**Kick-off memo: refrigerated BOD incubator**

Water laboratories keep bottled samples at 20 °C for five days to measure biochemical oxygen demand. Their rooms run warmer than that in summer, so a heated cabinet alone won't do. We want an upright refrigerated incubator for them, and plan to build 1,000 a year.

**Samples**
- At least 180 L of chamber, measured without its shelves.
- Room for 70 BOD bottles, each 70 mm across, 170 mm high and 0.55 kg full. Dishes of 90 mm and plates of 128 x 85 mm must also stand safely.
- Shelf heights adjust in steps of 30 mm or less. A full shelf draws out 180 mm without tipping.
- Samples can be seen with the door shut.

**Climate**
- Any set temperature from 2 to 50 °C, in rooms from 15 to 30 °C.
- No single control fault may take the chamber above 80 °C.

**Place and handling**
- It stands in a bay 800 mm wide, 750 mm deep and 1,500 mm high, and one person rolls it there.
- Empty mass 100 kg at most.
- It stands on a 10 degree slope, empty, with its door open.
- The door opens with one hand, at 50 N or less, and can be pushed shut. It swings at least 110 degrees and takes a 100 N push at its edge when fully open.

**Cleaning**
- Wiped with water and 70% ethanol. Whatever holds samples comes out without tools, for the autoclave.
- There is no floor drain. The cabinet deals with its own condensate and catches a 2 L spill.

**Supply and safety**
- 230 V, 50 Hz, through the laboratory's detachable IEC C13 lead; 500 W at most, because several share a circuit.
- IEC 61010-1 applies.

**Price**
- Works cost of 900 euros, including tooling written off over three years.

Processes and suppliers are open.

**Design reasoning**

## What 70 bottles and a warm room ask for

Three shelves of 24 bottles hold 72. Each then carries 24 x 0.55 = 13.2 kg, but 39 bottles fit on one shelf in staggered rows, so I take 39 x 0.55 x 9.81 = 210 N per shelf. The hard cases are a full shelf drawn out, 2 °C inside a 30 °C room, and someone leaning on the open door.

## Main choices

| Question | Chosen | Rejected, and why |
|---|---|---|
| Machinery | Below the chamber | On top: condensate could no longer fall into the condenser's warm air, and would need a pump or a heated tray. |
| Air | Fan and coil in a rear duct | Cold wall without a fan: only weak natural convection moves air past three loaded shelves. |
| Liner | Rolled and welded stainless | Deep-drawn: 3,000 cabinets would carry a very large press tool. Plastic: the heater's sheath may reach 200 °C close by. |
| Shelf guide | Channel with an upper lip | Plain ledge: the shelf tips after 158 mm. Ball slides: costlier, and their grease doesn't suit an autoclave. |
| Door closure | Magnetic gasket | Latch: more pieces, and another action for the free hand. |

The price aim settles the liner and the shelf guides. It also favours a complete bought condensing unit.

## Holding 2 °C

The liner is 570 x 844 mm inside. Foam is 38 mm thick at the sides, 34 below, 69 above, 50 behind and 37 in the door. At 0.024 W/mK, kA/t gives 0.52 + 0.20 + 0.10 + 0.23 + 0.15, plus 0.72 for the double window: about 1.92 W/K. At 28 K that is 54 W, before edge leaks and fan heat. I estimate the R600a unit's capacity at 120 W. A 300 W heater covers the 67 W lost at 50 °C in a 15 °C room and stays inside the power limit.

A 153 mm impeller draws air through slots in the baffle. A shroud parts this intake from the duct. Air goes down through 101 aluminium fins, past the heater, and out under the baffle. A 6 mm ABS frame keeps the cold liner off the steel front.

## A full shelf, drawn out

The shelf is a ring of 8 mm rod with two cross bars and 3 mm wires at 24 mm pitch. The 21 mm gaps support bottles, dishes and plates. In place, a cross bar takes about a third of the load: 70 x 514 / 8 / 50.3 = 89 MPa.

At 200 mm draw the shelf's middle is 42 mm past the ledges. The lips hold its rear down with 226 x 42 / 133 = 71 N, shelf weight included. With 3 mm of play it droops about 1.3 degrees. The side rods alone see 226 x 236 / 388 x 118 / 2 / 50.3 = 161 MPa at the ledge ends. Rod of 6.35 mm would save 1.3 kg over three shelves, but see 323 MPa there, above the roughly 210 MPa proof stress of annealed 304. The welded wires share that load, but this needs a test. The brackets' channel is 11 mm high, 3 mm more than the rod, so that the shelf can be lifted past its stops.

Brackets hook into rails slotted every 25 mm, and tilt out without tools.

## A door for one free hand

Magnet strips in a bellows gasket pull on the steel front; the gasket bridges the 11 mm gap. The pivot lies 6 mm outboard of the gasket's magnet head, so the head lifts off instead of being driven into the cabinet.

Screw heads meet horns on both hinges at 125 degrees. A 100 N push at 638 mm, against a 22 mm stop lever, gives 2,900 N, or 1,450 N per hinge. If one horn meets first, it takes all 2,900 N. A 12.1 mm root would then see 2,900 x 12 / 83.5 = 417 MPa, and S235 yields at 235 MPa. So the root is 20 mm, and the leaf behind it as wide: 2,900 x 12 / 228 = 153 MPa on one hinge alone. Round the pin's hole, where the lever is the full 22 mm, the leaf sees 2,900 x 22 / 374 = 171 MPa.

An M5 stop screw then sees 2,900 / 14.2 = 204 MPa in shear. Its head also tilts on its rim, which pulls the thread with 2,900 x 5.4 / 3.6 = 4,350 N, or 306 MPa. Together that is 468 MPa, and class 8.8 yields at 640 MPa. The thread sits in a 2.66 mm plate of S235, where it strips at about 6,300 N but begins to yield at about 4,000 N, less than the 4,350 N above. Before release an M5 weld nut must therefore go behind the plate, where the 8 mm screw leaves 4.4 mm of thread, good for about 6,600 N; it isn't drawn yet. The load test must also try one hinge alone.

The window is 490 x 524 mm, with two 4 mm panes. From 500 mm in front of the door the eye takes in 490 x 587 / 539 = 534 mm at the shelves' front edge, so all of their 530 mm; a 190 mm window would show only the middle. The strips above and below it, 394 mm together, carry the push on the open door with 63,800 / (394 x 0.76 x 37) = 6 MPa in the thinner skin. How far the door twists if one horn meets first is to be tested.

In daylight algae would add oxygen to the samples. A dark magnetic sheet of 530 x 564 x 0.85 mm therefore comes in the box; it clings to the steel round the window and lifts off. The model doesn't have it yet.

## Condensate, spills and runaway heat

A sloping trough under the duct and a drain in the chamber floor lead to a 2.5 L tray in the condenser's warm air. A 35 mm sill keeps spills from the door.

A manual-reset 70 °C cut-out is in series with the heater, independent of the controller. Its stem lies 13.5 mm above the heater's fins, so it feels rising heat if the fan stops. Lid, rear cover, liner and compressor each have an earth lead.

## Pieces and processes at 1,000 a year

| Pieces | Material | Process and what it asks |
|---|---|---|
| Shell, decks, header, door pan | DC01, mostly 0.91 mm | Punch or laser, fold, powder coat; corner reliefs |
| Lid, rear cover, hood; back skin | Aluminium 5052, 0.91 mm; 0.76 mm | Punch or laser, fold; studs and nuts pressed in, since steel can't be welded to it; powder coat, the back skin left bare |
| Base | S235, 2.28 mm | Laser, fold, weld |
| Liner, baffle, trough, tray | 304, 0.76 mm | Laser (the baffle punched), fold, TIG; 30 mm liner corners |
| Shelf brackets, 6,000 a year | 304, 1.21 mm | Progressive die, because the channel is too narrow for the brake |
| Shelves | 304 rod and wire | Bend, resistance weld, polish |
| Insulation | Polyurethane foam | Injected in a fixture; closed skins and capped nuts |
| Breaker frame | ABS, 6 mm | Laser cut; no mould |
| Gasket; its retainer | EPDM; PVC | Extruded and mitred; one section each |
| Hinges | S235, 3.42 mm | Laser, bend, zinc plate |
| Coil and pipes | Copper, aluminium fins | Bend; expand the hairpins into the fins |
| Bezel; keys | ABS; silicone | Injection moulded |

Bought parts include the condensing unit, fan motor, heater, cut-out, probes, lamp, castors, switched C14 inlet, magnets, the window's magnetic cover and fasteners.

## Order of assembly

1. Weld and coat the shell and base.
2. Insert breaker, liner and back skin, then foam the cabinet.
3. Fit the coil, condensing unit and pipes. The two joints beside the foam are pressed cold, since a flame would burn it. Test, evacuate and charge.
4. Fit castors, heater, cut-out, probes, fan, baffle, trough, lamp and power board.
5. Insert brackets and shelves.
6. Foam the door, fit its gasket and hinges, and hang it.
7. Fit the control header and wiring. Test, close the covers, slide in the tray and pack the window's cover.

## Check against the brief

| Target | Verdict |
|---|---|
| 180 L | Met: 0.480 m² x 0.424 m in front of the baffle = 204 L |
| 70 bottles, 170 mm high | Met: 72, with the top ledge 942 mm above the floor; at least 184 mm clear. One 25 mm step lower would leave 162 mm under it |
| Dishes and plates | Met: 21 mm gaps |
| 30 mm steps | Met: 25 mm |
| Full shelf drawn 180 mm | Travel met, 200 mm; strength to be tested with 39 bottles |
| Samples visible | Met: the shelves' whole 530 mm, from 500 mm in front of the door, with the dark cover lifted off |
| 2 to 50 °C | To be tested |
| 80 °C fault limit | To be tested for overshoot after the 70 °C trip |
| Bay size | Met: 686 x 664 x 1,323 mm over pedals, bezel, motor hood and screw heads. Rolling by one person, on four 80 kg castors: to be tested |
| 100 kg | Not shown until weighed: the estimate of 98.9 kg leaves only 1.1 kg for paint and wiring. With lid, rear cover, hood and back skin in steel, 11.8 kg, the cabinet would come to 104 + 1.3 for the 8 mm rod + 0.4 for the wide window + 0.9 for its cover = 106.6 kg. Aluminium, dearer and less stiff, takes off 7.7 kg: 98.9 kg. Both sums count about 107 L of foam at 150 kg/m³. At the 40 kg/m³ usual for such insulation it weighs 107 x 0.11 = 11.8 kg less, which leaves 87 kg, or 95 kg with steel covers, before paint and wiring. The weighing will show whether steel would do |
| 10 degree slope | To be tested. Sideways, a centred mass stands up to 247 / tan 10° = 1,400 mm high; the open door moves it forward and sideways. Tipping forwards, over front wheels that can swivel to 69 mm behind the cabinet's front, is still to be worked out |
| Door at 50 N | To be tested; estimate 35 N to open and under 5 N to push shut |
| 110 degree swing | Met: 125 degrees, with the cabinet's front at the bay's mouth |
| 100 N on the open door | To be tested, also with one horn meeting first; the 153 and 171 MPa allow for that, but the stop screw's thread may begin to yield until it has its weld nut |
| Ethanol, autoclave | Shelves, brackets and trough come out without tools: met. Ethanol on the exposed ABS of breaker and bezel: to be tested |
| Condensate | Evaporation to be tested |
| 2 L spill | Met only with the tray empty: 2.5 L to the brim; the level floor keeps a film to wipe. With more than 0.5 L of condensate in the tray, the spill runs over: the evaporation test must show that less stands there, or the tray must grow |
| C13 lead, 500 W | Met in steady running: 300 + 90 + 25 + 4 W plus electronics, about 430 W. The compressor's brief starting surge: to be tested |
| IEC 61010-1 | To be tested |
| 900 euros | Not costed: pieces, assembly and tooling spread over 3,000 cabinets must be priced before release |

Some weak spots stay open, and the buyer has yet to be asked about them. Without rollers, a shelf of 39 bottles needs about 226 x 0.35 = 79 N to start sliding out, and more at full draw. Each shelf has floor space for at least 39 bottles, about 21 kg, which is what the 8 mm rod is for. The tray draws out at the rear, which means rolling the cabinet forward. Nothing holds the door open.

Next:

1. Add the stop screws' weld nuts, then load the shelves, brackets, hinges and open door; someone could be hurt, so release waits.
2. Weigh a cabinet and price it; release waits for this too.

design.py (build123d, millimetres) builds the pieces and their assembly, and ends with product, the parts list, where each made piece names the folder of its shop programs. Its other words: bodies: what moves as one, the first standing still; joins: how the copies of a body hold; joints: a tree, each at 0 in the pose drawn; after: joints that move first; lifts_off: kept on by its weight, or free to be pulled out; stops: copies that meet at the end of a range; loops: pins that close a linkage; springs: their two ends; order: each copy with the way it comes from, and how far; show: about six seconds of the product at work; along: threaded on before the wire is fixed; bends: pressed aside as the other moves; carries: the load of its use; yearly: how many are made in a year; spec: the ratings, loads, sizes and flows of such a product; unit: two parts of one bought reducer or screw; harnesses: wires and cables with their ends, holds and runs, cut to length. Part 1 of 3:

FILE: design.py
from math import asin, cos, degrees, hypot, radians, sin

from build123d import *


# Stock gauges
T, T_INOX, T_STIFF, T_BASE, T_PLATE, T_HINGE = 0.91, 0.76, 1.21, 2.28, 2.66, 3.42
NUT_HOLE = {3: 3.6, 4: 4.8, 5: 5.8, 6: 7}  # hole over a weld nut, by its thread
WELD_NUTS = {3: (13, 0.8, 4), 4: (16, 1, 5), 5: (16, 1.2, 6.5), 6: (19, 1.3, 8)}  # base, its thickness, height
NUT_CAP, TAPPING_D, TAPPING_L, TAPPING_PILOT, TAPPING_HOLE = 3, 2.9, 6.5, 2.2, 3.4

# Cabinet: x from its middle, y from its front face, z from the floor
W, D, H = 650, 580, 1320
BASE_Z, SHELL_Z, TOP = 70, 100, H - T
BASE_INSET, BASE_WALL, FLANGE, LIP = 6, 48, 22, 15
SCREW_X = W / 2 - 14
ROOF_Z, DECK_Z, LINER_Y, WALL_T = 292, 1243, 490, 50  # the foamed box, with a service chase behind it
FOAM_Y = LINER_Y + T_INOX + WALL_T
SKIN_Y = FOAM_Y + T_INOX
INNER_W, DECK_D, DECK_Y = W - 2 * T, FOAM_Y - T, (FOAM_Y + T) / 2
GRILLE_SLOT, GRILLE_PITCH, GRILLE_COUNT, GRILLE_Z = (20, 6), (25, 10.5), (20, 16), 116
VENT_SLOT, VENT_PITCH, VENT_COUNT, VENT_AT = (48, 5), 12, 28, (320, 1272)
LID_SCREWS = [(s * SCREW_X, y) for s in (-1, 1) for y in (120, 500)]
COVER_SCREWS = [(s * SCREW_X, z) for s in (-1, 1) for z in (140, 500, 860, 1220)]
COVER_Z, COVER_TOP, HOOD, INLET_AT, INLET_CUT = 58, 1250, (130, 150, 30), (-210, 1286), (47.5, 27.5)
LOOM_WINDOW, LOOM_WINDOW_R, LOOM_WINDOW_AT = (150, 44), 8, (70, 1270)
CASTORS, CASTOR_HOLES = [(x, y) for y in (46, 540) for x in (-270, 270)], 48
CASTOR_T, WHEEL_D, WHEEL_AT, PEDAL_AT = 2.5, 50, (23, 0, -45), (33, 0, -14.5)

# Door, hinges and header
DOOR_Z, DOOR_H, DOOR_T, DOOR_Y, EDGE_R = 282, 918, 39, -50, 15
AJAR, LOADING, SWING = 30, 120, 125
WINDOW, WINDOW_R, WINDOW_UP = (490, 524), 12, 44
PANE_T, PANE_LAP, PANE_GAP, SPACER_W = 4, 9, 25.4, 4.8
TAPE_T = 3  # foam, squeezed to 2 between pane and skin
GASKET_INSET = (23, 13)  # well inboard of the pivot; fingers hook behind the rim outside the gasket
RETAINER_T, RETAINER_GAP = 1, 10
RETAINER = [(2, 0), (2, -0.8), (3.6, -0.8), (3.6, -5), (-3.6, -5), (-3.6, -0.8), (-2, -0.8), (-2, 0),  # channel for the gasket's dart
            (-4.6, 0), (-4.6, -T_INOX), (-12, -T_INOX), (-12, -T_INOX - RETAINER_T), (-4.6, -T_INOX - RETAINER_T),  # ledge under the inner panel
            (-4.6, -6), (4.6, -6), (4.6, -RETAINER_T), (10, -RETAINER_T), (10, 0)]  # wing on the pan's rim
PAN_D = DOOR_T - RETAINER_T
GASKET_HALF = [(0.8, -4.5), (3.2, -1), (1.9, -1), (1.9, 0), (8, 0), (8, 1), (5, 1), (8, 4.1), (5.2, 6.9)]  # dart, foot, bellows
GASKET_HEAD = [(5.2, 11.3), (-5.2, 11.3), (-5.2, 10.5), (-7.5, 12.6), (-7.8, 12.2), (-5.2, 9.8)]  # magnet's face, inward lip
GASKET_HOLLOWS = [[(4.4, 1), (7.3, 4.1), (4.6, 6.9)], [(4.7, 7.4), (4.7, 10.8)], [(0.4, -3.6), (1.2, -2), (1.2, 0.3)]]  # bellows, magnet pocket, dart
MAGNET = [(4.5, 7.8), (4.5, 10.8)]
GASKET = (W - 2 * GASKET_INSET[0], DOOR_H - 2 * GASKET_INSET[1])
PIVOT, PIN_D, PIN_L, SPIGOT_D, RIVET_HEAD = (313, -30), 9.97, 11, 8, (11, 1.5)
DOOR_PIVOT = (PIVOT[0], PIVOT[1] - DOOR_Y)
STOP_AT, STOP_HEAD, HORN_L, HORN_TIP, HORN_HEEL = (-22, 5), (8.5, 5), 26, 8, [(10, 20), (-11, 20)]  # a screw head at each end of the door meets a horn of the hinge
HINGE_W, HINGE_MID, HINGE_LEG, HINGE_DROP, HINGE_PITCH = 58, -19, 24, 16, 18
BUSH_D, BUSH_FLANGE, DOOR_LIFT = 12, 1, 0.5
HEADER_Z = 1206
HEADER_H, HEADER_MID = H - HEADER_Z, (H + HEADER_Z) / 2
HEADER_SCREWS = [(s * SCREW_X, z) for s in (-1, 1) for z in (1262, 1298)]
HINGE_Z = (DOOR_Z - BUSH_FLANGE, DOOR_Z + DOOR_H + BUSH_FLANGE + DOOR_LIFT)
BACKERS = [(PIVOT[0] + HINGE_MID, z) for z in (HINGE_Z[0] - HINGE_DROP, HINGE_Z[1] + HINGE_DROP)]
HINGE_SCREWS = [(x + k * HINGE_PITCH, z) for x, z in BACKERS for k in (-1, 0, 1)]

# Chamber; what sits on its back wall is placed from that wall's middle
LINER, LINER_R, LINER_Z = (570, 844), 30, 750
BREAKER_T, BREAKER_W, REVEAL, SILL_H = 6, 17, 5, 35
LINER_D = LINER_Y - T
FLOOR_Z, CEILING_Z = LINER_Z - LINER[1] / 2, LINER_Z + LINER[1] / 2
BLOCK, BLOCKS = (40, 40, FLOOR_Z - T_INOX - ROOF_Z - T), [(x, y) for x in (-225, 225) for y in (70, 390)]
WALL_SLEEVE, GLAND_SLEEVE = (14, 8.5), (36, 14.5)  # the thick ones keep the foam off the heater's glands
SKIN_SCREWS = [(x, z - LINER_Z) for x in (-280, 60, 280) for z in (ROOF_Z + 7, DECK_Z - 10)]
DUCT_W, DUCT_D, DUCT_SPAN = 460, 65, (-322, 421)
FAN_AT, FAN_FIELD_R, FAN_SLOT, FAN_PITCH = (0, 288), 84, (14, 5), (17, 8)
IMPELLER_R, BLADES, BLADE_W, BLADE_ANGLE = 72, 6, 26, 35
HUB_D, HUB_L, HUB_Z, HUB_SPIGOT, HUB_HEAD, SET_SCREW_Z, SHAFT_D = 15, 26, 16, 10, (12, 1), 5.5, 5
SHROUD, SHROUD_R = (176, 176, 27), 78
MOTOR_SCREWS, MOTOR_GAP, MOTOR_SHANK = [(FAN_AT[0] + x, FAN_AT[1]) for x in (-24, 24)], 15, 6
DUCT_SLOT, DUCT_SLOT_PITCH, OUTLET_SLOTS, PROBE_AT = (46, 8), 11, 40, (-55, 392)
PROBES = [(PROBE_AT[0] + x, PROBE_AT[1]) for x in (-12, 12)]
BAFFLE_SCREWS = [(s * (DUCT_W / 2 + 14), y) for s in (-1, 1) for y in (-280, 360)]
HEATER_AT, HEATER_PITCH, HEATER_REACH, GLAND_L, PROBE_STEM = (-170, -250), 40, 320, 63, 60
GLANDS = [(HEATER_AT[0], HEATER_AT[1] + s * HEATER_PITCH / 2) for s in (-1, 1)]
LIMIT_AT, LINER_STUD = (-10, -200), (-60, -290)  # the limiter's stem feels the duct's air, or the heater's rising heat if the fan stops
LIMIT_EARS = [(0, -25), (0, 25)]
LIMIT_SCREWS = [(LIMIT_AT[0] + x, LIMIT_AT[1] + y) for x, y in LIMIT_EARS]
TROUGH, TROUGH_Z, TROUGH_FALL = (480, 75, 20), 378, 1
TROUGH_EARS, TROUGH_LIFT, SHOULDER = [(-180, 28), (180, 28)], 7, (6, 1.2)  # it hangs by keyholes
TROUGH_AT = Location((0, LINER_Y - TROUGH[1] / 2, TROUGH_Z), (0, -TROUGH_FALL, 0))
TROUGH_PINS = [(at.X, at.Z - LINER_Z) for at in ((TROUGH_AT * Pos(x, 0, z)).position for x, z in TROUGH_EARS)]
DRAIN_AT, DRAIN_L, HOSE_L, HOSE_D, HOSE_BORE = (-205, 460), 60, 160, 13, 9
SPOUT_AT, SPOUT_L = (DRAIN_AT[0], DRAIN_AT[1] - TROUGH_AT.position.Y), 36
HOSE_TOP = FLOOR_Z - DRAIN_L + 15
TRAY, TRAY_Y, TRAY_LIFT = (440, 154, 40), 500, 4  # 2.5 litres in the condenser's warm air; it is lifted over the rear cover's sill and drawn out
LAMP_L, LAMP_Y, LAMP_DROP, STEM_L = 288, 72, 22, 88  # T5 tube
G5_PIN, G5_PITCH = 2.35, 4.75  # IEC 60061 cap G5
LAMP_AT = (0, LAMP_Y, CEILING_Z - LAMP_DROP)
HOLDERS = [(s * (LAMP_L / 2 + 8.5), LAMP_Y) for s in (-1, 1)]
SLEEVE_D, SLEEVE_BORE, SLEEVE_L = 16, 11, 72  # bears the holder's nut across the foam

# Shelving
LEDGES = (542, 742, 942)
SHELF, SHELF_Y, ROD, ROD_R, WIRE, WIRE_PITCH, WIRES, BAR_Y = (530, 388), 230.5, 8, 15, 3, 24, 21, 64
RAIL_SPAN, RAIL_Z, RAIL_W, RAIL_H, RAIL_FOOT = 320, 466, 22, 10, 11
RAIL_SLOT, RAIL_PITCH, RAIL_SLOTS = (3, 13), 25, 24
LEDGE_UP, BRACKET_OFF, LEDGE_W, KEEPER_W, SHELF_PLAY = 1, 8, 18, 10, 3
SET_DOWN = 0.04  # crossed wires sink into each other as they are welded
STOP_EAR, STOP_WIRE, STOP_X, STOP_L = (14, 14), 2.5, 242, 16
SHELF_DRAW = BAR_Y - STOP_L / 2 + (RAIL_SPAN - 3 * T_STIFF) / 2 - STOP_EAR[1]
CROWN_X = LINER[0] / 2 - RAIL_H

# Refrigeration
COIL_UP, COIL_OUT, ROW_PITCH = -70, 32, 40
FIN, FIN_T, FIN_PITCH, FINS = (60, 160), 0.2, 3.5, 101
COIL_L = (FINS - 1) * FIN_PITCH + FIN_T
TUBE, SMALL_TUBE, TUBE_WALL, TUBE_R, SOCKET = 9.525, 7.938, 0.75, 20, 10
TUBE_HOLE, TUBE_END, TAIL_X, TAIL_Y = 9.7, 188, 212, 558
ELBOW_LEG, ACCUMULATOR, ACCUMULATOR_UP = TAIL_X - TUBE_END + SOCKET, (25, 120), 20
COIL_IN, COIL_TOP = [(TAIL_X, COIL_UP + s * 1.5 * ROW_PITCH) for s in (-1, 1)]  # fed from below, so that liquid stays in it at a stop
TAILS = [COIL_IN, (TAIL_X, ACCUMULATOR_UP + ACCUMULATOR[1] - SOCKET + ELBOW_LEG)]
END_PLATE_H, END_PLATE_FOOT, END_PLATE_HOLES = 190, 22, [(13, -85), (13, 85)]
COIL_SCREWS = [(s * (COIL_L / 2 + x), COIL_UP + y) for s in (-1, 1) for x, y in END_PLATE_HOLES]
CHAMBER_NUTS = COIL_SCREWS + BAFFLE_SCREWS + TROUGH_PINS
PASSAGES = [FAN_AT, LIMIT_AT, *PROBES, *TAILS]
UNIT_AT = Vector(0, 230, BASE_Z + T_BASE)
UNIT_HOLE, UNIT_HOLES = 8.5, [(x, y) for x in (-125, 125) for y in (-160, 160)]
UNIT_FAN_AT, POT_Y, CONDENSER_FACE = (0, -90, 117.5), 54.5, (200, 195)
BULKHEAD_Y, AIR_WINDOW, AIR_SEAL_T = 39.5, (176, 171), 12  # the condenser squeezes the seal to 8.5
HAND_HOLE, HAND_HOLE_AT = 100, (200, 110)  # a brush reaches the condenser's face through it
SUCTION_PORT, LIQUID_PORT = Vector(127, 190, 140), Vector(-127, 190, 80)
FITTING_D, FITTING_R = 11.1, 7
FITTING_AT = Vector(TAIL_X, TAIL_Y + FITTING_R, LINER_Z + TAILS[1][1])
SUCTION_END = UNIT_AT + SUCTION_PORT - (0, SOCKET, 0) - FITTING_AT
ELBOW_PATH = [(-ELBOW_LEG, 0, 0), (0, 0, 0), (0, 0, LINER_Y - TAIL_Y - COIL_OUT)]
SUCTION_PATH = [(-FITTING_R, 0, 0), (SUCTION_END.X, 0, 0), (SUCTION_END.X, 0, SUCTION_END.Z), tuple(SUCTION_END)]
SUCTION_R, LAGGING_D, COLLAR_L = 30, 26, 9
LAGGING_PATH = [*SUCTION_PATH[:3], tuple(SUCTION_END + (0, SOCKET, 0))]
CAPILLARY, CAPILLARY_WALL, CAPILLARY_R, EXCHANGE = 1.8, 0.6, 9, (180, -266)  # it is soldered along the suction line, which carries it and takes its heat
CAPILLARY_AT, CAPILLARY_OFF, LIQUID_SLANT = Vector(TAIL_X, TAIL_Y - 6, LINER_Z + COIL_IN[1]), 4, 100
LIQUID_END = UNIT_AT + LIQUID_PORT - (0, SOCKET, 0) - CAPILLARY_AT
EXCHANGE_Y, RUN_Y, RUN_Z = FITTING_AT.Y + (TUBE + CAPILLARY) / 2 - CAPILLARY_AT.Y, SKIN_Y + CAPILLARY_OFF - CAPILLARY_AT.Y, EXCHANGE[1]
CAPILLARY_PATH = [(0, 0, 0), (0, EXCHANGE_Y, 0), (0, EXCHANGE_Y, EXCHANGE[0]), *[(SUCTION_END.X, EXCHANGE_Y, z) for z in EXCHANGE],
                  *[(SUCTION_END.X - LAGGING_D, y, RUN_Z) for y in (EXCHANGE_Y, RUN_Y)], (LIQUID_END.X, RUN_Y, RUN_Z),
                  (LIQUID_END.X, RUN_Y, LIQUID_END.Z + LIQUID_SLANT), (LIQUID_END.X, RUN_Y - LIQUID_SLANT, LIQUID_END.Z), tuple(LIQUID_END)]
CAPILLARY_CLIPS = [Location((0, COIL_IN[1] + RUN_Z), 90), Location((LIQUID_PORT.X, -430))]
SUCTION_CLIP, CLIP_EAR = Location((SUCTION_PORT.X, -80)), 7
CLIP_SCREWS = [tuple((at * Pos(d / 2 + CLIP_EAR, 0)).position)[:2] for at, d in zip([*CAPILLARY_CLIPS, SUCTION_CLIP], (CAPILLARY, CAPILLARY, LAGGING_D))]
HAIRPIN_LEG, RETURN_LEG = 2 * TUBE_END, 16
FRAME_X, FRAME_Y = (SHELF[0] - ROD) / 2, (SHELF[1] - ROD) / 2
FRAME_PATH = [(FRAME_X, -0.1, 0), (FRAME_X, -FRAME_Y, 0), (-FRAME_X, -FRAME_Y, 0), (-FRAME_X, FRAME_Y, 0), (FRAME_X, FRAME_Y, 0), (FRAME_X, 0.1, 0)]
BAR_L = SHELF[0] - 2 * ROD

# Control panel, from the bezel's middle
PANEL_AT, BEZEL, BEZEL_T, BEZEL_RIM, PANEL_CUT, FILM_T = (70, 1259), (295, 64), 2.5, 3, (284, 54), 0.25
READOUTS = [((12, 11), (50.3, 19, 8)), ((15, -9.5), (40.2, 12.8, 7))]
PILOTS = [(51, y) for y in (10, 1, -8)]
PAD_AT, PAD_R, KEY_R, KEY_WEB, KEY_ORBIT, KEY_PLAY = (99, 0), 21, 4.5, 3, 14, 0.4
KEY_Z, KEY_H, KEY_BRIM, KEY_TRAVEL = -1, 3.5, 1, 0.25
ROUND_KEYS = [PAD_AT, (132, 12)]
ARROWS = [Pos(*PAD_AT) * Rot(0, 0, 90 * k) * Pos(KEY_ORBIT, 0) for k in range(4)]
KEYS = ARROWS + [Pos(*at) for at in ROUND_KEYS]
SNAPS = [Rot(0, 0, a) * Pos(x, PANEL_CUT[1] / 2 - 0.1) for a in (0, 180) for x in (-115, 0, 115)]
SNAP_BRIDGE, SNAP_CATCH = (40, 1.3), -T_STIFF - 0.35
BOARD_T, BOSS_H, BOSS_SINK, BOSSES = 1.6, 5.5, 1.5, [(-64, 0), (72, 16), (72, -16), (131, -12)]
CONTROL_BOARD, CONTROL_BOARD_X = (210, 46, BOARD_T), 35
POWER_BOARD, POWER_AT, POWER_LIFT = (170, 100, 2), (-130, 400), 8
POWER_HOLES = [(x, y) for x in (-79, 79) for y in (-44, 44)]
LINK_NETS = ["+5V", "GND", "LAMP", "FAN", "COOL", "HEAT", "SAFE", "SYNC"]
POWER_SCREWS = [(POWER_AT[0] + x, POWER_AT[1] + y) for x, y in POWER_HOLES]
EARTH_STUDS, LID_STUD, COVER_STUD = [(-270, 470), (-15, 460), (-15, 500), (130, 440), (130, 500)], (130, 340), (230, 1160)
DECK_TIES = [(-100, 522), (20, 510), (10, 110), (110, 90), (-235, 160), (-235, 290)]
CHASE_TIES = [(-100, 1180), (-100, 980), (-100, 660), (-165, 335), (20, 1205)]

# Two-pole switch of the bought mains inlet, from its rocker's pivot
ROCKER_AT, ROCKER_TILT, ROCKER_PIN, POLES = (14, 0, 2), 9, (1.2, 15), [(-3.5, 0), (3.5, 0)]
SWITCH_WELL, BARRIER_T, BARRIER_DROP, GUIDE, SWITCH_PLAY = (13, 19.2, 20), 1, 4.3, (5, 10.8), 0.03
SPRING_WIRE, SPRING_D, SPRING_FREE, SPRING_L = 0.3, 2.6, 9.5, 7
PLUNGER_R, PLUNGER_L, PLUNGER_NECK = 1.4, 6, (1.4, 2.2)  # lengths from the middle of its ball end
NOTCH_Z, HEEL_R, CONTACT_T, CONTACT_AT, CONTACT_R = 5, 0.6, 1.5, (6, 1.7), 0.8  # the contact blade, from the heel that it rocks on
PLUNGER_REACH = SPRING_L + PLUNGER_L
CONTACT_TILT = degrees(asin(PLUNGER_REACH * sin(radians(ROCKER_TILT)) / NOTCH_Z))
HEEL_DROP = PLUNGER_REACH * cos(radians(ROCKER_TILT)) + NOTCH_Z * cos(radians(CONTACT_TILT))
ANVIL_DROP = HEEL_DROP + CONTACT_AT[0] * sin(radians(CONTACT_TILT)) - CONTACT_AT[1] * cos(radians(CONTACT_TILT)) + CONTACT_R
PLUNGER_LIFT = PLUNGER_REACH + NOTCH_Z - HEEL_DROP

UP = (Align.CENTER, Align.CENTER, Align.MIN)
DOWN = (Align.CENTER, Align.CENTER, Align.MAX)


def fold(plane, corners, t, span, radii=None):
    """Sheet folded round its outside corners, lying to their left, over a span along the plane's normal."""
    with BuildPart() as sheet:
        with BuildSketch(plane.offset(span[0])) as section:
            with BuildLine():
                Polyline(*corners)
                offset(amount=t, side=Side.LEFT)
            make_face()
            for corner, outside in zip(corners[1:-1], radii or [2 * t] * len(corners)):
                for nearest, radius in ((1, outside - t), (0, outside)):
                    fillet(section.vertices().sort_by_distance(corner)[nearest], radius)
        extrude(amount=span[1] - span[0], dir=plane.z_dir)
    return sheet.part


def about(length):
    return -length / 2, length / 2


def grown(size, by):
    return size[0] + 2 * by, size[1] + 2 * by


def mirrored(half, middle=()):
    return [*half, *middle, *((-u, v) for u, v in reversed(half))]


def pan(w, d, h, t):
    """A floor on z = 0 with four walls folded up."""
    with BuildPart() as sheet:
        for plane, across, along in ((Plane.XZ, w, d), (Plane.YZ, d, w)):
            add(fold(plane, [(-across / 2, h), (-across / 2, 0), (across / 2, 0), (across / 2, h)], t, about(along - 4 * t)))
    return sheet.part


def bent(corners, radius, d, wall=0):
    """Rod or tube bent round the corners of its centre line."""
    with BuildPart() as tube:
        with BuildLine() as path:
            FilletPolyline(*corners, radius=radius)
        with BuildSketch(Plane(corners[0], z_dir=Vector(corners[1]) - corners[0])):
            Circle(d / 2)
            if wall:
                Circle(d / 2 - wall, mode=Mode.SUBTRACT)
        sweep(path=path.line)
    return tube.part


def ring(d, bore, length):
    with BuildPart() as tube:
        Cylinder(d / 2, length, align=UP)
        Hole(bore / 2)
    return tube.part


def mitred(section, length):
    """One side of a frame, along x, with the frame's outside toward +y."""
    with BuildPart() as side:
        extrude(Plane.YZ * section, amount=length, both=True)
        for s in (-1, 1):
            split(bisect_by=Plane((s * length / 2, 0, 0), z_dir=(-s, 1, 0)))
    return side.part


def facing_front(x, y, z):
    return Location((x, y, z), (90, 0, 0))


def facing_back(x, y, z):
    return Location((x, y, z), (-90, 0, 0))


def facing_down(x, y, z):
    return Location((x, y, z), (180, 0, 0))


# ---- Cabinet

def make_shell():
    x = W / 2
    (pitch, rise), (count, rows) = GRILLE_PITCH, GRILLE_COUNT
    edge = (count * pitch + GRILLE_SLOT[1]) / 2
    with BuildPart() as shell:
        add(fold(Plane.XY, [(FLANGE - x, D), (-x, D), (-x, 0), (x, 0), (x, D), (x - FLANGE, D)], T, (SHELL_Z + 2 * T, TOP - 2 * T)))
        add(fold(Plane.YZ, [(FLANGE, TOP), (0, TOP), (0, SHELL_Z), (FLANGE, SHELL_Z)], T, about(W - 8)))
        lid_seat = fold(Plane.XZ, [(x, TOP - LIP), (x, TOP), (x - FLANGE, TOP)], T, (1 - FOAM_Y, -FLANGE - 1))
        add(lid_seat)
        mirror(lid_seat, Plane.YZ)
        with BuildSketch(Plane.XZ):
            with Locations((0, LINER_Z)):
                RectangleRounded(*grown(LINER, REVEAL), LINER_R + REVEAL)
            with Locations(LOOM_WINDOW_AT):
                RectangleRounded(*LOOM_WINDOW, LOOM_WINDOW_R)
            with Locations(*HINGE_SCREWS):
                Circle(5.5 / 2)
            with Locations(*HEADER_SCREWS):
                Circle(4.5 / 2)
            # Condenser grille: staggered rows of slots, each made up to width by a round hole
            with Locations(*[((-1) ** j * (GRILLE_SLOT[0] / 2 + i * pitch - edge), GRILLE_Z + j * rise) for j in range(rows) for i in range(count)]):
                SlotOverall(*GRILLE_SLOT)
            with Locations(*[((-1) ** j * (edge - GRILLE_SLOT[1] / 2), GRILLE_Z + j * rise) for j in range(rows)]):
                Circle(GRILLE_SLOT[1] / 2)
        extrude(amount=-T, mode=Mode.SUBTRACT)
        with BuildSketch(Plane.YZ):
            with Locations(VENT_AT), GridLocations(VENT_PITCH, 0, VENT_COUNT, 1):
                SlotOverall(*VENT_SLOT, rotation=90)
        extrude(amount=x, both=True, mode=Mode.SUBTRACT)
        with Locations(*[(u, v, TOP) for u, v in LID_SCREWS], *[facing_back(u, D, v) for u, v in COVER_SCREWS]):
            Hole(NUT_HOLE[4] / 2, T)
    return shell.part


def make_base():
    x, back = INNER_W / 2, D - T
    with BuildPart() as base:
        add(fold(Plane.XZ, [(-x, BASE_WALL), (-x, 0), (x, 0), (x, BASE_WALL)], T_BASE, (2 * T_BASE - back, -BASE_INSET - 2 * T_BASE)))
        add(fold(Plane.YZ, [(BASE_INSET, SHELL_Z - BASE_Z), (BASE_INSET, 0), (FLANGE, 0)], T_BASE, about(INNER_W - 4 * T_BASE)))
        # The rear stiffener turns down, so that the condensing unit slides in
        add(fold(Plane.YZ, [(back, T_BASE - FLANGE), (back, T_BASE), (back - FLANGE, T_BASE)], T_BASE, about(INNER_W - 4 * T_BASE)))
        with BuildSketch(Plane.XZ.offset(-back)):
            Polygon((x - 70, T_BASE - FLANGE), (x, T_BASE - FLANGE), (x, -5), align=None)
            mirror(about=Plane.YZ)
        extrude(amount=T_BASE, mode=Mode.SUBTRACT)
        with Locations(*CASTORS), GridLocations(CASTOR_HOLES, CASTOR_HOLES, 2, 2):
            Hole(NUT_HOLE[6] / 2)
        with Locations(UNIT_AT), Locations(*UNIT_HOLES):
            Hole(UNIT_HOLE / 2 - 0.5)
    return base.part


def make_bulkhead():
    """It parts the bay, so that the condenser draws only from the grille"""
    h = ROOF_Z - UNIT_AT.Z
    with BuildPart() as bulkhead:
        add(fold(Plane.YZ, [(-LIP, 0), (0, 0), (0, h), (-LIP, h)], T, about(450)))
        with Locations((0, -T / 2, h / 2)):
            Box(INNER_W - 4 * T_BASE, T, h - 4 * T)
        with Locations((UNIT_AT.X, 0, UNIT_FAN_AT[2])):
            Box(AIR_WINDOW[0], 2 * T, AIR_WINDOW[1], mode=Mode.SUBTRACT)
        with Locations(facing_back(HAND_HOLE_AT[0], 0, HAND_HOLE_AT[1])):
            Hole(HAND_HOLE / 2)
    return bulkhead.part


def make_condenser_seal():
    with BuildPart() as seal:
        with BuildSketch():
            Rectangle(*CONDENSER_FACE)
            Rectangle(*AIR_WINDOW, mode=Mode.SUBTRACT)
        extrude(amount=AIR_SEAL_T)
    return seal.part


def make_bay_roof():
    with BuildPart() as roof:
        with Locations((0, DECK_Y)):
            add(pan(INNER_W, DECK_D, 12, T))
        with Locations(DRAIN_AT):
            Hole(5.5)
        with Locations(*[facing_back(x, FOAM_Y, LINER_Z + y - ROOF_Z) for x, y in SKIN_SCREWS[::2]]):
            Hole(TAPPING_PILOT / 2, T)
    return roof.part


def make_deck():
    with BuildPart() as deck:
        add(facing_down(0, DECK_Y, 0) * pan(INNER_W, DECK_D, LIP, T))
        with Locations(*HOLDERS):
            Hole(SLEEVE_D / 2 + 1)
        with Locations(*EARTH_STUDS):  # pressed in
            Hole(2)
        with Locations(*POWER_SCREWS):
            Hole(NUT_HOLE[3] / 2)
        with Locations(*[facing_back(x, FOAM_Y, LINER_Z + y - DECK_Z) for x, y in SKIN_SCREWS[1::2]]):
            Hole(TAPPING_PILOT / 2, T)
    return deck.part


def make_back_skin():
    """The foam's rear wall and vapour barrier."""
    x = INNER_W / 2 - 0.4
    with BuildPart() as skin:
        add(fold(Plane.XZ, [(x, -10), (x, T_INOX), (-x, T_INOX), (-x, -10)], T_INOX, (LINER_Z - DECK_Z + 3, LINER_Z - ROOF_Z)))
        for places, d in ((PASSAGES, WALL_SLEEVE[1]), (GLANDS, GLAND_SLEEVE[1]), (MOTOR_SCREWS, MOTOR_SHANK), ([LINER_STUD], 4.5),
                          (SKIN_SCREWS, TAPPING_HOLE), (LIMIT_SCREWS + CLIP_SCREWS, TAPPING_PILOT)):
            with Locations(*places):
                Hole(d / 2)
    return skin.part


def make_lid():
    with BuildPart() as lid:
        add(fold(Plane.YZ, [(D + 2 * T + 0.3, -12), (D + 2 * T + 0.3, T), (0, T)], T, about(W)))
        with Locations(*LID_SCREWS):
            Hole(2.5)
        with Locations(LID_STUD):
            Hole(2)
    return lid.part


def make_rear_cover():
    with BuildPart() as cover:
        with BuildSketch():
            with Locations((0, COVER_Z)):
                Rectangle(W - 4, COVER_TOP - COVER_Z - 0.5, align=(Align.CENTER, Align.MIN))
            with Locations(*COVER_SCREWS):
                Circle(2.5, mode=Mode.SUBTRACT)
            with Locations(COVER_STUD):
                Circle(2, mode=Mode.SUBTRACT)
            with Locations((LIMIT_AT[0], LINER_Z + LIMIT_AT[1])):  # over the limiter's reset button
                Circle(4, mode=Mode.SUBTRACT)
            with Locations((0, 214)), GridLocations(VENT_PITCH, VENT_SLOT[0] + 10, 44, 3):  # the condenser's outlet
                SlotOverall(*VENT_SLOT, rotation=90, mode=Mode.SUBTRACT)
            with Locations((0, UNIT_AT.Z + TRAY_LIFT)):  # hatch for the drip tray
                Rectangle(TRAY[0] + 4, TRAY[2] + 3, align=(Align.CENTER, Align.MIN), mode=Mode.SUBTRACT)
            with Locations((FAN_AT[0], LINER_Z + FAN_AT[1])):
                Rectangle(*grown(HOOD, -8), mode=Mode.SUBTRACT)
        extrude(amount=T)
    return cover.part


def make_motor_hood():
    with BuildPart() as hood:
        add(pan(*HOOD, T))
        with BuildSketch(), GridLocations(VENT_PITCH, VENT_SLOT[0] + 10, 9, 2):
            SlotOverall(*VENT_SLOT, rotation=90)
        extrude(amount=T, mode=Mode.SUBTRACT)
    return hood.part


def make_inlet_panel():
    h = TOP - COVER_TOP
    with BuildPart() as panel:
        add(fold(Plane.YZ, [(0, LIP), (0, 0), (h, 0), (h, LIP)], T, about(W - 2 * FLANGE - 2)))  # its flanges take the plug's push and carry the lid
        with Locations((0, h / 2)):
            Box(W - 4, h - 4 * T, T, align=UP)
        with Locations((INLET_AT[0], INLET_AT[1] - COVER_TOP)):
            Box(*INLET_CUT, T, align=UP, mode=Mode.SUBTRACT)  # takes a snap-in IEC 60320 C14 inlet
    return panel.part


def fascia(height, depth, t, side_rim, end_rim=0):
    """The pan of door and header: its face on y = 0, round upright edges, and rims turned in at the back."""
    x, z = W / 2, height / 2
    ends = [(depth, z - end_rim)] * (end_rim > 0) + [(depth, z), (0, z)]
    with BuildPart() as sheet:
        add(fold(Plane.XY, [(side_rim - x, depth), (-x, depth), (-x, 0), (x, 0), (x, depth), (x - side_rim, depth)], t, about(height - 4 * t), [2 * t, EDGE_R, EDGE_R, 2 * t]))
        add(fold(Plane.YZ, ends + [(u, -v) for u, v in reversed(ends)], t, about(W - 2 * side_rim - 1)))  # its punch passes between the side rims
        with BuildSketch(Plane.XY.offset(-z), Plane.XY.offset(z - t)):  # ears close the round corners
            with Locations((0, depth)):
                RectangleRounded(W, 2 * depth, EDGE_R)
            with Locations((0, depth / 2)):
                Rectangle(W, depth - 4 * t, mode=Mode.INTERSECT)
        extrude(amount=t)
    return sheet.part


def make_header():
    depth = -DOOR_Y
    with BuildPart() as header:
        add(fascia(HEADER_H, depth, T_STIFF, FLANGE))
        with Locations((PANEL_AT[0], 0, PANEL_AT[1] - HEADER_MID)):
            Box(PANEL_CUT[0], 4 * T_STIFF, PANEL_CUT[1], mode=Mode.SUBTRACT)
        with Locations((W / 2, depth, -HEADER_H / 2)):  # room for the upper hinge
            Box(2 * HINGE_W + 10, 18, 2 * T_STIFF, mode=Mode.SUBTRACT)
            Box(2 * HINGE_W, 4 * T_STIFF, 2 * HINGE_LEG, mode=Mode.SUBTRACT)
        with Locations(facing_down(*DOOR_PIVOT, -HEADER_H / 2)):
            Hole(RIVET_HEAD[0] / 2 + 1.5, T_STIFF)
        with Locations(*[facing_back(x, depth, z - HEADER_MID) for x, z in HEADER_SCREWS]):
            Hole(5.4 / 2, T_STIFF)  # M4 clinch nuts
    return header.part


def make_breaker():
    """The liner's mouth is bedded in it with sealant."""
    with BuildPart() as breaker:
        with BuildSketch():
            RectangleRounded(*grown(LINER, BREAKER_W), LINER_R)
            RectangleRounded(*grown(LINER, T_INOX + 0.1), LINER_R + T_INOX + 0.1, mode=Mode.SUBTRACT)
        extrude(amount=BREAKER_T)
    return breaker.part


def make_cabinet_foam():
    """Rigid polyurethane, foamed between liner and shell."""
    back, front = LINER_Y - FOAM_Y, LINER_Y - T
    low, high = ROOF_Z + T - LINER_Z, DECK_Z - T - LINER_Z
    with BuildPart() as foam:
        for inset, bottom, top in ((T, low + T, high - T), (2 * T, low, high), (0, low + 12, high - LIP)):  # it steps in at the flanges of roof and deck
            with Locations((0, (bottom + top) / 2, (back + front) / 2)):
                Box(INNER_W - 2 * inset, top - bottom, DECK_D - 2 * inset)
        chamfer(foam.edges().filter_by(Axis.Y).group_by(Axis.Z)[-1], T)
        with BuildSketch():
            RectangleRounded(*grown(LINER, T_INOX), LINER_R + T_INOX)
        extrude(amount=front, mode=Mode.SUBTRACT)
        Box(*grown(LINER, 3), T_INOX, align=DOWN, mode=Mode.SUBTRACT)
        with BuildSketch(Plane.XY.offset(front)):
            RectangleRounded(*grown(LINER, BREAKER_W), LINER_R)
        extrude(amount=-BREAKER_T, mode=Mode.SUBTRACT)
        # It flows round the hinge backer, capped nuts, studs, sleeves, blocks and screws; their beds are drawn plain
        with Locations((BACKERS[1][0], BACKERS[1][1] - 8 - LINER_Z, front)):
            Box(HINGE_W + 4, 42, 14, align=DOWN, mode=Mode.SUBTRACT)
        for places, d, depth in ((PASSAGES, WALL_SLEEVE[0], -back), (GLANDS, GLAND_SLEEVE[0], -back), ([LINER_STUD], 8, -back), (CHAMBER_NUTS, 16, 10)):
            with Locations(*places):
                Cylinder(d / 2, depth, align=DOWN, mode=Mode.SUBTRACT)
        for places, d, depth in ((MOTOR_SCREWS, 16, 9), (SKIN_SCREWS + LIMIT_SCREWS + CLIP_SCREWS, TAPPING_D, TAPPING_L)):
            with Locations(*[(*at, back) for at in places]):
                Cylinder(d / 2, depth, align=UP, mode=Mode.SUBTRACT)
        for places, d, depth in ((HOLDERS, SLEEVE_D, 80), (POWER_SCREWS, 13, 8), (EARTH_STUDS, 10, 1.3)):
            with Locations(*[facing_back(x, high, LINER_Y - y) for x, y in places]):
                Hole(d / 2, depth)
        with Locations(facing_front(DRAIN_AT[0], low, LINER_Y - DRAIN_AT[1])):
            Hole(TUBE / 2, 80)
        with Locations(*[facing_back(x, low, LINER_Y - y) for x, y in BLOCKS]):
            Box(*BLOCK, align=UP, mode=Mode.SUBTRACT)
    return foam.part


def make_liner_block():
    with BuildPart() as block:  # rigid foam; the liner stands on four of them
        Box(*BLOCK, align=UP)
    return block.part


def make_wall_sleeve():
    return ring(*WALL_SLEEVE, WALL_T)  # what stands still in it is caulked with silicone


def make_gland_sleeve():
    return ring(*GLAND_SLEEVE, WALL_T)


# ---- Chamber

def make_liner():
    y = LINER[1] / 2
    with BuildPart() as liner:
        with BuildSketch():
            RectangleRounded(*grown(LINER, T_INOX), LINER_R + T_INOX)
            RectangleRounded(*LINER, LINER_R, mode=Mode.SUBTRACT)
            with Locations((0, y)):  # one strip, its seam welded along the ceiling
                Rectangle(0.2, 4 * T_INOX, mode=Mode.SUBTRACT)
        extrude(amount=LINER_D)
        with Locations(*[facing_back(u, y, LINER_Y - v) for u, v in HOLDERS]):
            Hole(10.5 / 2, T_INOX)
        with Locations(facing_front(DRAIN_AT[0], -y, LINER_Y - DRAIN_AT[1])):
            Hole(TUBE_HOLE / 2, T_INOX)
    return liner.part


def make_liner_back():
    with BuildPart() as back:
        Box(*grown(LINER, 3), T_INOX, align=DOWN)
        for places, d in ((PASSAGES, WALL_SLEEVE[1]), (GLANDS, GLAND_SLEEVE[1]), (CHAMBER_NUTS, NUT_HOLE[4]), ([LINER_STUD], 4.5)):
            with Locations(*places):
                Hole(d / 2)
    return back.part


def make_sill():
    with BuildPart() as sill:
        add(fold(Plane.YZ, [(10, SILL_H - 5), (10, SILL_H), (0, SILL_H), (0, 0)], T_INOX, about(LINER[0])))  # its cut edge is turned down
        fillet(sill.edges().filter_by(Axis.Y).group_by(Axis.Z)[0], LINER_R)
    return sill.part


def make_baffle():
    x, span = DUCT_W / 2, (-DUCT_SPAN[1], -DUCT_SPAN[0])
    grid = [((i + j % 2 / 2) * FAN_PITCH[0], j * FAN_PITCH[1]) for j in range(-10, 11) for i in range(-5, 6)]
    with BuildPart() as baffle:
        add(fold(Plane.XZ, [(x, LIP), (x, DUCT_D), (-x, DUCT_D), (-x, LIP)], T_INOX, span))
        foot = fold(Plane.XZ, [(x - T_INOX, LIP), (x - T_INOX, 0), (x + FLANGE, 0)], T_INOX, span)
        add(foot)
        mirror(foot, Plane.YZ)
        with BuildSketch():
            with Locations(FAN_AT), Locations(*[at for at in grid if hypot(*at) < FAN_FIELD_R]):
                SlotOverall(*FAN_SLOT)
            with Locations(PROBE_AT), GridLocations(0, DUCT_SLOT_PITCH, 1, 3):
                SlotOverall(*DUCT_SLOT)
            with Locations(*BAFFLE_SCREWS):
                Circle(2.5)
        extrude(amount=DUCT_D, mode=Mode.SUBTRACT)
        # A slotted flange guards the outlet under the heater
        add(fold(Plane.YZ, [(DUCT_SPAN[0] + FLANGE, DUCT_D), (DUCT_SPAN[0] - 2 * T_INOX, DUCT_D), (DUCT_SPAN[0] - 2 * T_INOX, 2)], T_INOX, about(DUCT_W - 4 * T_INOX)))
        with BuildSketch(Plane.XZ.offset(span[1])), Locations((0, DUCT_D / 2)), GridLocations(DUCT_SLOT_PITCH, 0, OUTLET_SLOTS, 1):
            SlotOverall(*DUCT_SLOT, rotation=90)
        extrude(amount=2 * T_INOX, mode=Mode.SUBTRACT)
    return baffle.part


def make_fan_shroud():
    with BuildPart() as shroud:  # parts the fan's intake from the duct
        add(pan(*SHROUD, T_INOX))
        Hole(SHROUD_R)
    return shroud.part


def make_lamp_sleeve():
    return ring(SLEEVE_D, SLEEVE_BORE, SLEEVE_L)


def make_trough():
    wall = Plane.XZ.offset(-TROUGH[1] / 2)
    with BuildPart() as trough:  # its corners are TIG welded shut; the beads are left out
        add(pan(*TROUGH, T_INOX))
        with Locations(SPOUT_AT):
            Hole(4)
        with BuildSketch(wall), Locations(*TROUGH_EARS), Locations((0, -5)):
            RectangleRounded(30, 26, 5)
        extrude(amount=T_INOX)
        with BuildSketch(wall), Locations(*TROUGH_EARS):
            with Locations((0, -TROUGH_LIFT / 2)):
                SlotOverall(TROUGH_LIFT + SHOULDER[0], SHOULDER[0] + 0.4, rotation=90)
            with Locations((0, -TROUGH_LIFT)):
                Circle(5)
        extrude(amount=T_INOX, mode=Mode.SUBTRACT)
    return trough.part


def make_spout():
    return ring(SMALL_TUBE, SMALL_TUBE - 2 * TUBE_WALL, SPOUT_L)


def make_drain():
    """Flush with the chamber's floor, under the trough's spout. It is left open, and so vents the chamber too"""
    return ring(TUBE, TUBE - 2 * TUBE_WALL, DRAIN_L)


def make_drain_hose():
    return ring(HOSE_D, HOSE_BORE, HOSE_L)


def make_drip_tray():
    y, h = TRAY[1] / 2, TRAY[2]
    with BuildPart() as tray:  # its corners are TIG welded shut; the beads are left out
        add(pan(*TRAY[:2], h - 2 * T_INOX, T_INOX))
        add(fold(Plane.YZ, [(y + FLANGE, h - 12), (y + FLANGE, h), (y - T_INOX, h), (y - T_INOX, h / 2)], T_INOX, about(TRAY[0] - 4 * T_INOX)))  # pull
    return tray.part


def make_rail():
    """A hat section: its crown on x = 0, the lowest slot's sill on z = 0."""
    y, span = RAIL_W / 2, (-35, RAIL_SLOTS * RAIL_PITCH)
    with BuildPart() as rail:
        add(fold(Plane.XY, [(RAIL_H / 2, y), (0, y), (0, -y), (RAIL_H / 2, -y)], T_STIFF, span))
        foot = fold(Plane.XY, [(RAIL_H / 2, y - T_STIFF), (RAIL_H, y - T_STIFF), (RAIL_H, y + RAIL_FOOT)], T_STIFF, span)
        add(foot)
        mirror(foot, Plane.XZ)
        with BuildSketch(Plane.YZ):
            with Locations(*[(0, k * RAIL_PITCH) for k in range(RAIL_SLOTS)]):
                Rectangle(*RAIL_SLOT, align=(Align.CENTER, Align.MIN))
        extrude(amount=T_STIFF, mode=Mode.SUBTRACT)
    return rail.part


def make_shelf_bracket():
    """A channel: its upper lip keeps the drawn shelf level, and an ear of its ledge stops it. The origin is on the sills of the rails' slots."""
    t, y, web, top = T_STIFF, (RAIL_SPAN + T_STIFF) / 2, -BRACKET_OFF, RAIL_SLOT[1]
    low, high = LEDGE_UP - t, LEDGE_UP + ROD + SHELF_PLAY + t
    with BuildPart() as bracket:
        add(fold(Plane.XZ, [(web - LEDGE_W, low), (web + t, low), (web + t, high), (web - KEEPER_W, high)], t, about(2 * y - 4 * t)))
        add(fold(Plane.XY, [(-1, y), (web, y), (web, -y), (-1, -y)], t, (low + 2 * t, high - 2 * t)))
        with BuildSketch(Plane.XZ.offset(-y), Plane.XZ.offset(y - t)):  # hooks that are tilted in and fill the slots, so that they can't lift out
            Polygon((-5, -8), (0, -8), (0, 0), (2, 0), (5, 6), (5, top + 3), (t + 0.2, top + 3), (t + 0.2, top - 1), (-1, top - 4), (-1, high - 2 * t), (-5, high - 2 * t), align=None)
        extrude(amount=t)
        with Locations(*[(web - LEDGE_W - STOP_EAR[0] / 2, end, low) for end in about(2 * y - 4 * t - STOP_EAR[1])]):
            Box(*STOP_EAR, t, align=UP)
        fillet(bracket.edges().filter_by(Axis.Z).group_by(Axis.X)[0], 3)
    return bracket.part


def make_shelf_frame():
    return bent(FRAME_PATH, ROD_R, ROD)  # its ends, over the bracket, are butt welded; the weld is left out


def make_shelf_bar():
    with BuildPart() as bar:
        Cylinder(ROD / 2, BAR_L, rotation=(0, 90, 0))
    return bar.part


def make_shelf_wire():
    with BuildPart() as wire:
        Cylinder(WIRE / 2, SHELF[1] - 2, rotation=(90, 0, 0))
    return wire.part


def make_stop_wire():
    with BuildPart() as wire:  # under the shelf's rear bar; lifting the shelf takes it over the bracket's ear
        Cylinder(STOP_WIRE / 2, STOP_L, rotation=(90, 0, 0))
    return wire.part


def make_impeller():
    """The flat edge of each blade leads: it turns clockwise, seen from the chamber."""
    tip = (-5 - BLADE_W * cos(radians(BLADE_ANGLE)), BLADE_W * sin(radians(BLADE_ANGLE)))
    blade = fold(Plane.YZ, [tip, (-5, 0), (6, 0)], T_STIFF, (40, IMPELLER_R))
    with BuildPart() as impeller:
        with BuildSketch():
            Circle(30)
            with PolarLocations(0, BLADES):
                Polygon((0, -3), (IMPELLER_R, -3), (IMPELLER_R, 6), (0, 6), align=None)
            Circle(HUB_SPIGOT / 2 + 0.05, mode=Mode.SUBTRACT)
        extrude(amount=T_STIFF)
        with PolarLocations(0, BLADES):
            add(blade)
    return impeller.part


def make_impeller_hub(head=HUB_HEAD):
    with BuildPart() as hub:
        Cylinder(HUB_D / 2, HUB_L, align=UP)
        Cylinder(HUB_SPIGOT / 2, HUB_L + T_STIFF, align=UP)
        with Locations((0, 0, HUB_L + T_STIFF)):  # peened over the impeller
            Cylinder(head[0] / 2, head[1], align=UP)
        Hole(SHAFT_D / 2 + 0.01)
        with Locations(Location((0, 0, SET_SCREW_Z), (0, 90, 0))):  # M4 set screw
            Cylinder(2, HUB_D, align=UP, mode=Mode.SUBTRACT)
    return hub.part


# ---- Evaporator and pipes

def make_fin_pack():
    with BuildSketch() as gap:  # the air between two flanged and collared fins
        Rectangle(FIN[0] - 2 * FIN_T, FIN[1])
        with GridLocations(0, ROW_PITCH, 1, 4):
            Circle(TUBE_HOLE / 2 + FIN_T, mode=Mode.SUBTRACT)
    with BuildPart() as pack:
        Box(*FIN, COIL_L, align=UP)
        with GridLocations(0, ROW_PITCH, 1, 4):
            Hole(TUBE_HOLE / 2)
        with BuildSketch(*[Plane.XY.offset(FIN_T + k * FIN_PITCH) for k in range(FINS - 1)]):
            add(gap.sketch)
        extrude(amount=FIN_PITCH - FIN_T, mode=Mode.SUBTRACT)
    return pack.part


def make_end_plate():
    end = -END_PLATE_H / 2 - 2 * T_INOX
    with BuildPart() as plate:
        add(fold(Plane.XZ, [(0, DUCT_D - 2), (0, 0), (END_PLATE_FOOT, 0)], T_INOX, about(END_PLATE_H)))
        add(fold(Plane.XY, [(0, 0), (0, end), ((DUCT_W - COIL_L) / 2 - 2, end)], T_INOX, (2 * T_INOX, DUCT_D - 2)))  # blanks the lane beside the fins
        with BuildSketch(Plane.YZ):
            with Locations((0, COIL_OUT)), GridLocations(ROW_PITCH, 0, 4, 1):
                Circle(TUBE_HOLE / 2)
        extrude(amount=T_INOX, mode=Mode.SUBTRACT)
        with Locations(*END_PLATE_HOLES):
            Hole(4.5 / 2)
    return plate.part


def u_tube(d, leg):
    """Its two mouths lie on x = 0, the bend toward +x."""
    y = ROW_PITCH / 2
    with BuildPart() as tube:
        with BuildLine() as path:
            Line((0, -y), (leg, -y))
            ThreePointArc((leg, -y), (leg + y, 0), (leg, y))
            Line((leg, y), (0, y))
        with BuildSketch(Plane((0, -y, 0), z_dir=(1, 0, 0))):
            Circle(d / 2)
            Circle(d / 2 - TUBE_WALL, mode=Mode.SUBTRACT)
        sweep(path=path.line)
    return tube.part


def make_hairpin(expanded=True):
    d = TUBE_HOLE + 0.04
    with BuildPart() as hairpin:
        add(u_tube(TUBE, HAIRPIN_LEG))
        if expanded:  # into the fins' collars and the end plates, after it has slid in
            with Locations(*[Location((TUBE_END, y, 0), (0, 90, 0)) for y in about(ROW_PITCH)]):
                Cylinder(d / 2, COIL_L + 4)
                with Locations(*[(0, 0, z) for z in about(COIL_L + 3)]):  # it swells outside the end plates, and locks them
                    Cylinder(d / 2 + 0.3, 1)
                Cylinder(d / 2 - TUBE_WALL * TUBE / d, COIL_L + 4, mode=Mode.SUBTRACT)
    return hairpin.part


def make_return_bend():
    return u_tube(SMALL_TUBE, RETURN_LEG)


def make_elbow():
    return bent(ELBOW_PATH, TUBE_R, SMALL_TUBE, TUBE_WALL)


def make_suction_line():
    return bent(SUCTION_PATH, SUCTION_R, TUBE, TUBE_WALL)


def make_lagging():
    return bent(LAGGING_PATH, SUCTION_R, LAGGING_D, (LAGGING_D - TUBE) / 2)


def make_tail_collar():
    return ring(LAGGING_D, SMALL_TUBE, COLLAR_L)


def make_capillary():
    return bent(CAPILLARY_PATH, CAPILLARY_R, CAPILLARY, CAPILLARY_WALL)


# ---- Door: its face on y = 0, z from its middle

def make_door_pan():
    with BuildPart() as door:
        add(fascia(DOOR_H, PAN_D, T, *[inset - RETAINER_GAP / 2 for inset in GASKET_INSET]))
        with BuildSketch(Plane.XZ), Locations((0, WINDOW_UP)):
            RectangleRounded(*WINDOW, WINDOW_R)
        extrude(amount=-T, mode=Mode.SUBTRACT)
        with Locations(DOOR_PIVOT):
            Hole(BUSH_D / 2 + 0.25)
            with Locations(STOP_AT):
                Hole(5.5 / 2)
    return door.part

def make_door_plate():
    with BuildPart() as plate:  # backs the hinge bush
        with BuildSketch():
            with Locations((-25, 2.5)):
                RectangleRounded(70, 26, 3)
            Circle(BUSH_D / 2, mode=Mode.SUBTRACT)
            with Locations(STOP_AT):  # M5
                Circle(2.5, mode=Mode.SUBTRACT)
        extrude(amount=T_PLATE)
    return plate.part


def make_door_panel():
    with BuildPart() as panel:
        with BuildSketch():
            RectangleRounded(*grown(GASKET, -RETAINER_GAP / 2), 1)
            with Locations((0, WINDOW_UP)):
                RectangleRounded(*WINDOW, WINDOW_R, mode=Mode.SUBTRACT)
        extrude(amount=T_INOX)
    return panel.part


def make_door_foam():
    ledge, floor = map(min, zip(*RETAINER))
    with BuildPart() as foam:  # rigid polyurethane, foamed between the skins
        with BuildSketch() as section:
            with Locations((0, PAN_D / 2)):
                Rectangle(INNER_W, PAN_D - 2 * T)
            fillet(section.vertices().group_by(Axis.Y)[0], EDGE_R - T)
            fillet(section.vertices().group_by(Axis.Y)[-1], 3)
        extrude(amount=DOOR_H / 2 - T, both=True)
        chamfer(foam.edges().filter_by(Plane.XY), T)
        with BuildSketch(Plane.XZ.offset(T_INOX - DOOR_T)):
            Rectangle(*grown(GASKET, ledge))
        extrude(amount=T + RETAINER_T)
        with BuildSketch(Plane.XZ.offset(-DOOR_T)):  # bed of the gasket's retainer
            Rectangle(*grown(GASKET, RETAINER_GAP / 2))
            Rectangle(*grown(GASKET, -RETAINER_GAP / 2), mode=Mode.SUBTRACT)
        extrude(amount=-floor, mode=Mode.SUBTRACT)
        with Locations((0, DOOR_T / 2, WINDOW_UP)):
            Box(WINDOW[0] + 2 * PANE_LAP + 2, DOOR_T, WINDOW[1] + 2 * PANE_LAP + 2, mode=Mode.SUBTRACT)
        with Locations(*[(W / 2, DOOR_T / 2, s * DOOR_H / 2) for s in (-1, 1)]):  # the hinge corners are masked off
            Box(152, DOOR_T, 36, mode=Mode.SUBTRACT)
    return foam.part


def make_pane():
    with BuildPart() as pane:
        with BuildSketch():
            RectangleRounded(*grown(WINDOW, PANE_LAP), 2)
        extrude(amount=PANE_T)
    return pane.part


def make_glazing_tape():
    with BuildPart() as tape:
        with BuildSketch():
            RectangleRounded(*grown(WINDOW, PANE_LAP), 2)
            RectangleRounded(*WINDOW, WINDOW_R, mode=Mode.SUBTRACT)
        extrude(amount=TAPE_T)
    return tape.part


def glazing_band(inner, outer):
    """A closed band between the panes, measured outward from the window's edge."""
    with BuildPart() as band:
        with BuildSketch():
            RectangleRounded(*grown(WINDOW, outer), 2)
            RectangleRounded(*grown(WINDOW, inner), 2, mode=Mode.SUBTRACT)
        extrude(amount=PANE_GAP / 2, both=True)
    return band.part


def make_short_retainer():
    return mitred(Polygon(*RETAINER, align=None), GASKET[0])


def make_long_retainer():
    return mitred(Polygon(*RETAINER, align=None), GASKET[1])


def gasket(length):
    """The magnet draws the head onto the cabinet and squeezes the section from 12.6 to 11; the bellows take up the gap's scatter."""
    with BuildSketch() as section:
        Polygon(*mirrored(GASKET_HALF, GASKET_HEAD), align=None)
        for hollow in GASKET_HOLLOWS:
            Polygon(*mirrored(hollow), align=None, mode=Mode.SUBTRACT)
    return mitred(section.sketch, length)


def make_short_gasket():
    return gasket(GASKET[0])


def make_long_gasket():
    return gasket(GASKET[1])


def make_magnet_strip(length):
    with BuildSketch() as section:
        Polygon(*mirrored(MAGNET), align=None)
    return mitred(section.sketch, length)


def make_lower_hinge():
    """The pin's hole is the origin, on the leaf's upper face."""
    wall, (left, right) = -PIVOT[1], (HINGE_MID + x for x in about(HINGE_W))
    with BuildPart() as hinge:
        add(fold(Plane.YZ, [(wall, -HINGE_LEG), (wall, 0), (14, 0)], T_HINGE, (left, right)))
        with BuildSketch() as leaf:
            with Locations(Rot(0, 0, SWING + 180) * Pos(0, STOP_HEAD[0] / 2 - STOP_AT[1])):  # horn
                Polygon((0, 0), (HORN_L, 0), (HORN_L, HORN_TIP), *HORN_HEEL, align=None)
            fillet(leaf.vertices().sort_by(Axis.Y)[:2], 2)
            Polygon((-16, 14), (-right, 0), (right, 0), (right, 14), align=None)
            Circle(right)
            Circle(SPIGOT_D / 2 + 0.1, mode=Mode.SUBTRACT)
        extrude(amount=-T_HINGE)
        with Locations(facing_back(HINGE_MID, wall, -HINGE_DROP)), GridLocations(HINGE_PITCH, 0, 3, 1):  # wide holes, to set the door square
            Hole(3, T_HINGE)
    return hinge.part


def make_upper_hinge():
    return mirror(make_lower_hinge(), Plane.XY)


def make_hinge_pin(head=RIVET_HEAD):
    with BuildPart() as pin:
        Cylinder(PIN_D / 2, PIN_L, align=UP)
        chamfer(pin.edges().sort_by(Axis.Z)[-1], 1)
        Cylinder(SPIGOT_D / 2, T_HINGE, align=DOWN)
        with Locations((0, 0, -T_HINGE)):  # riveted under the leaf
            Cylinder(head[0] / 2, head[1], align=DOWN)
    return pin.part
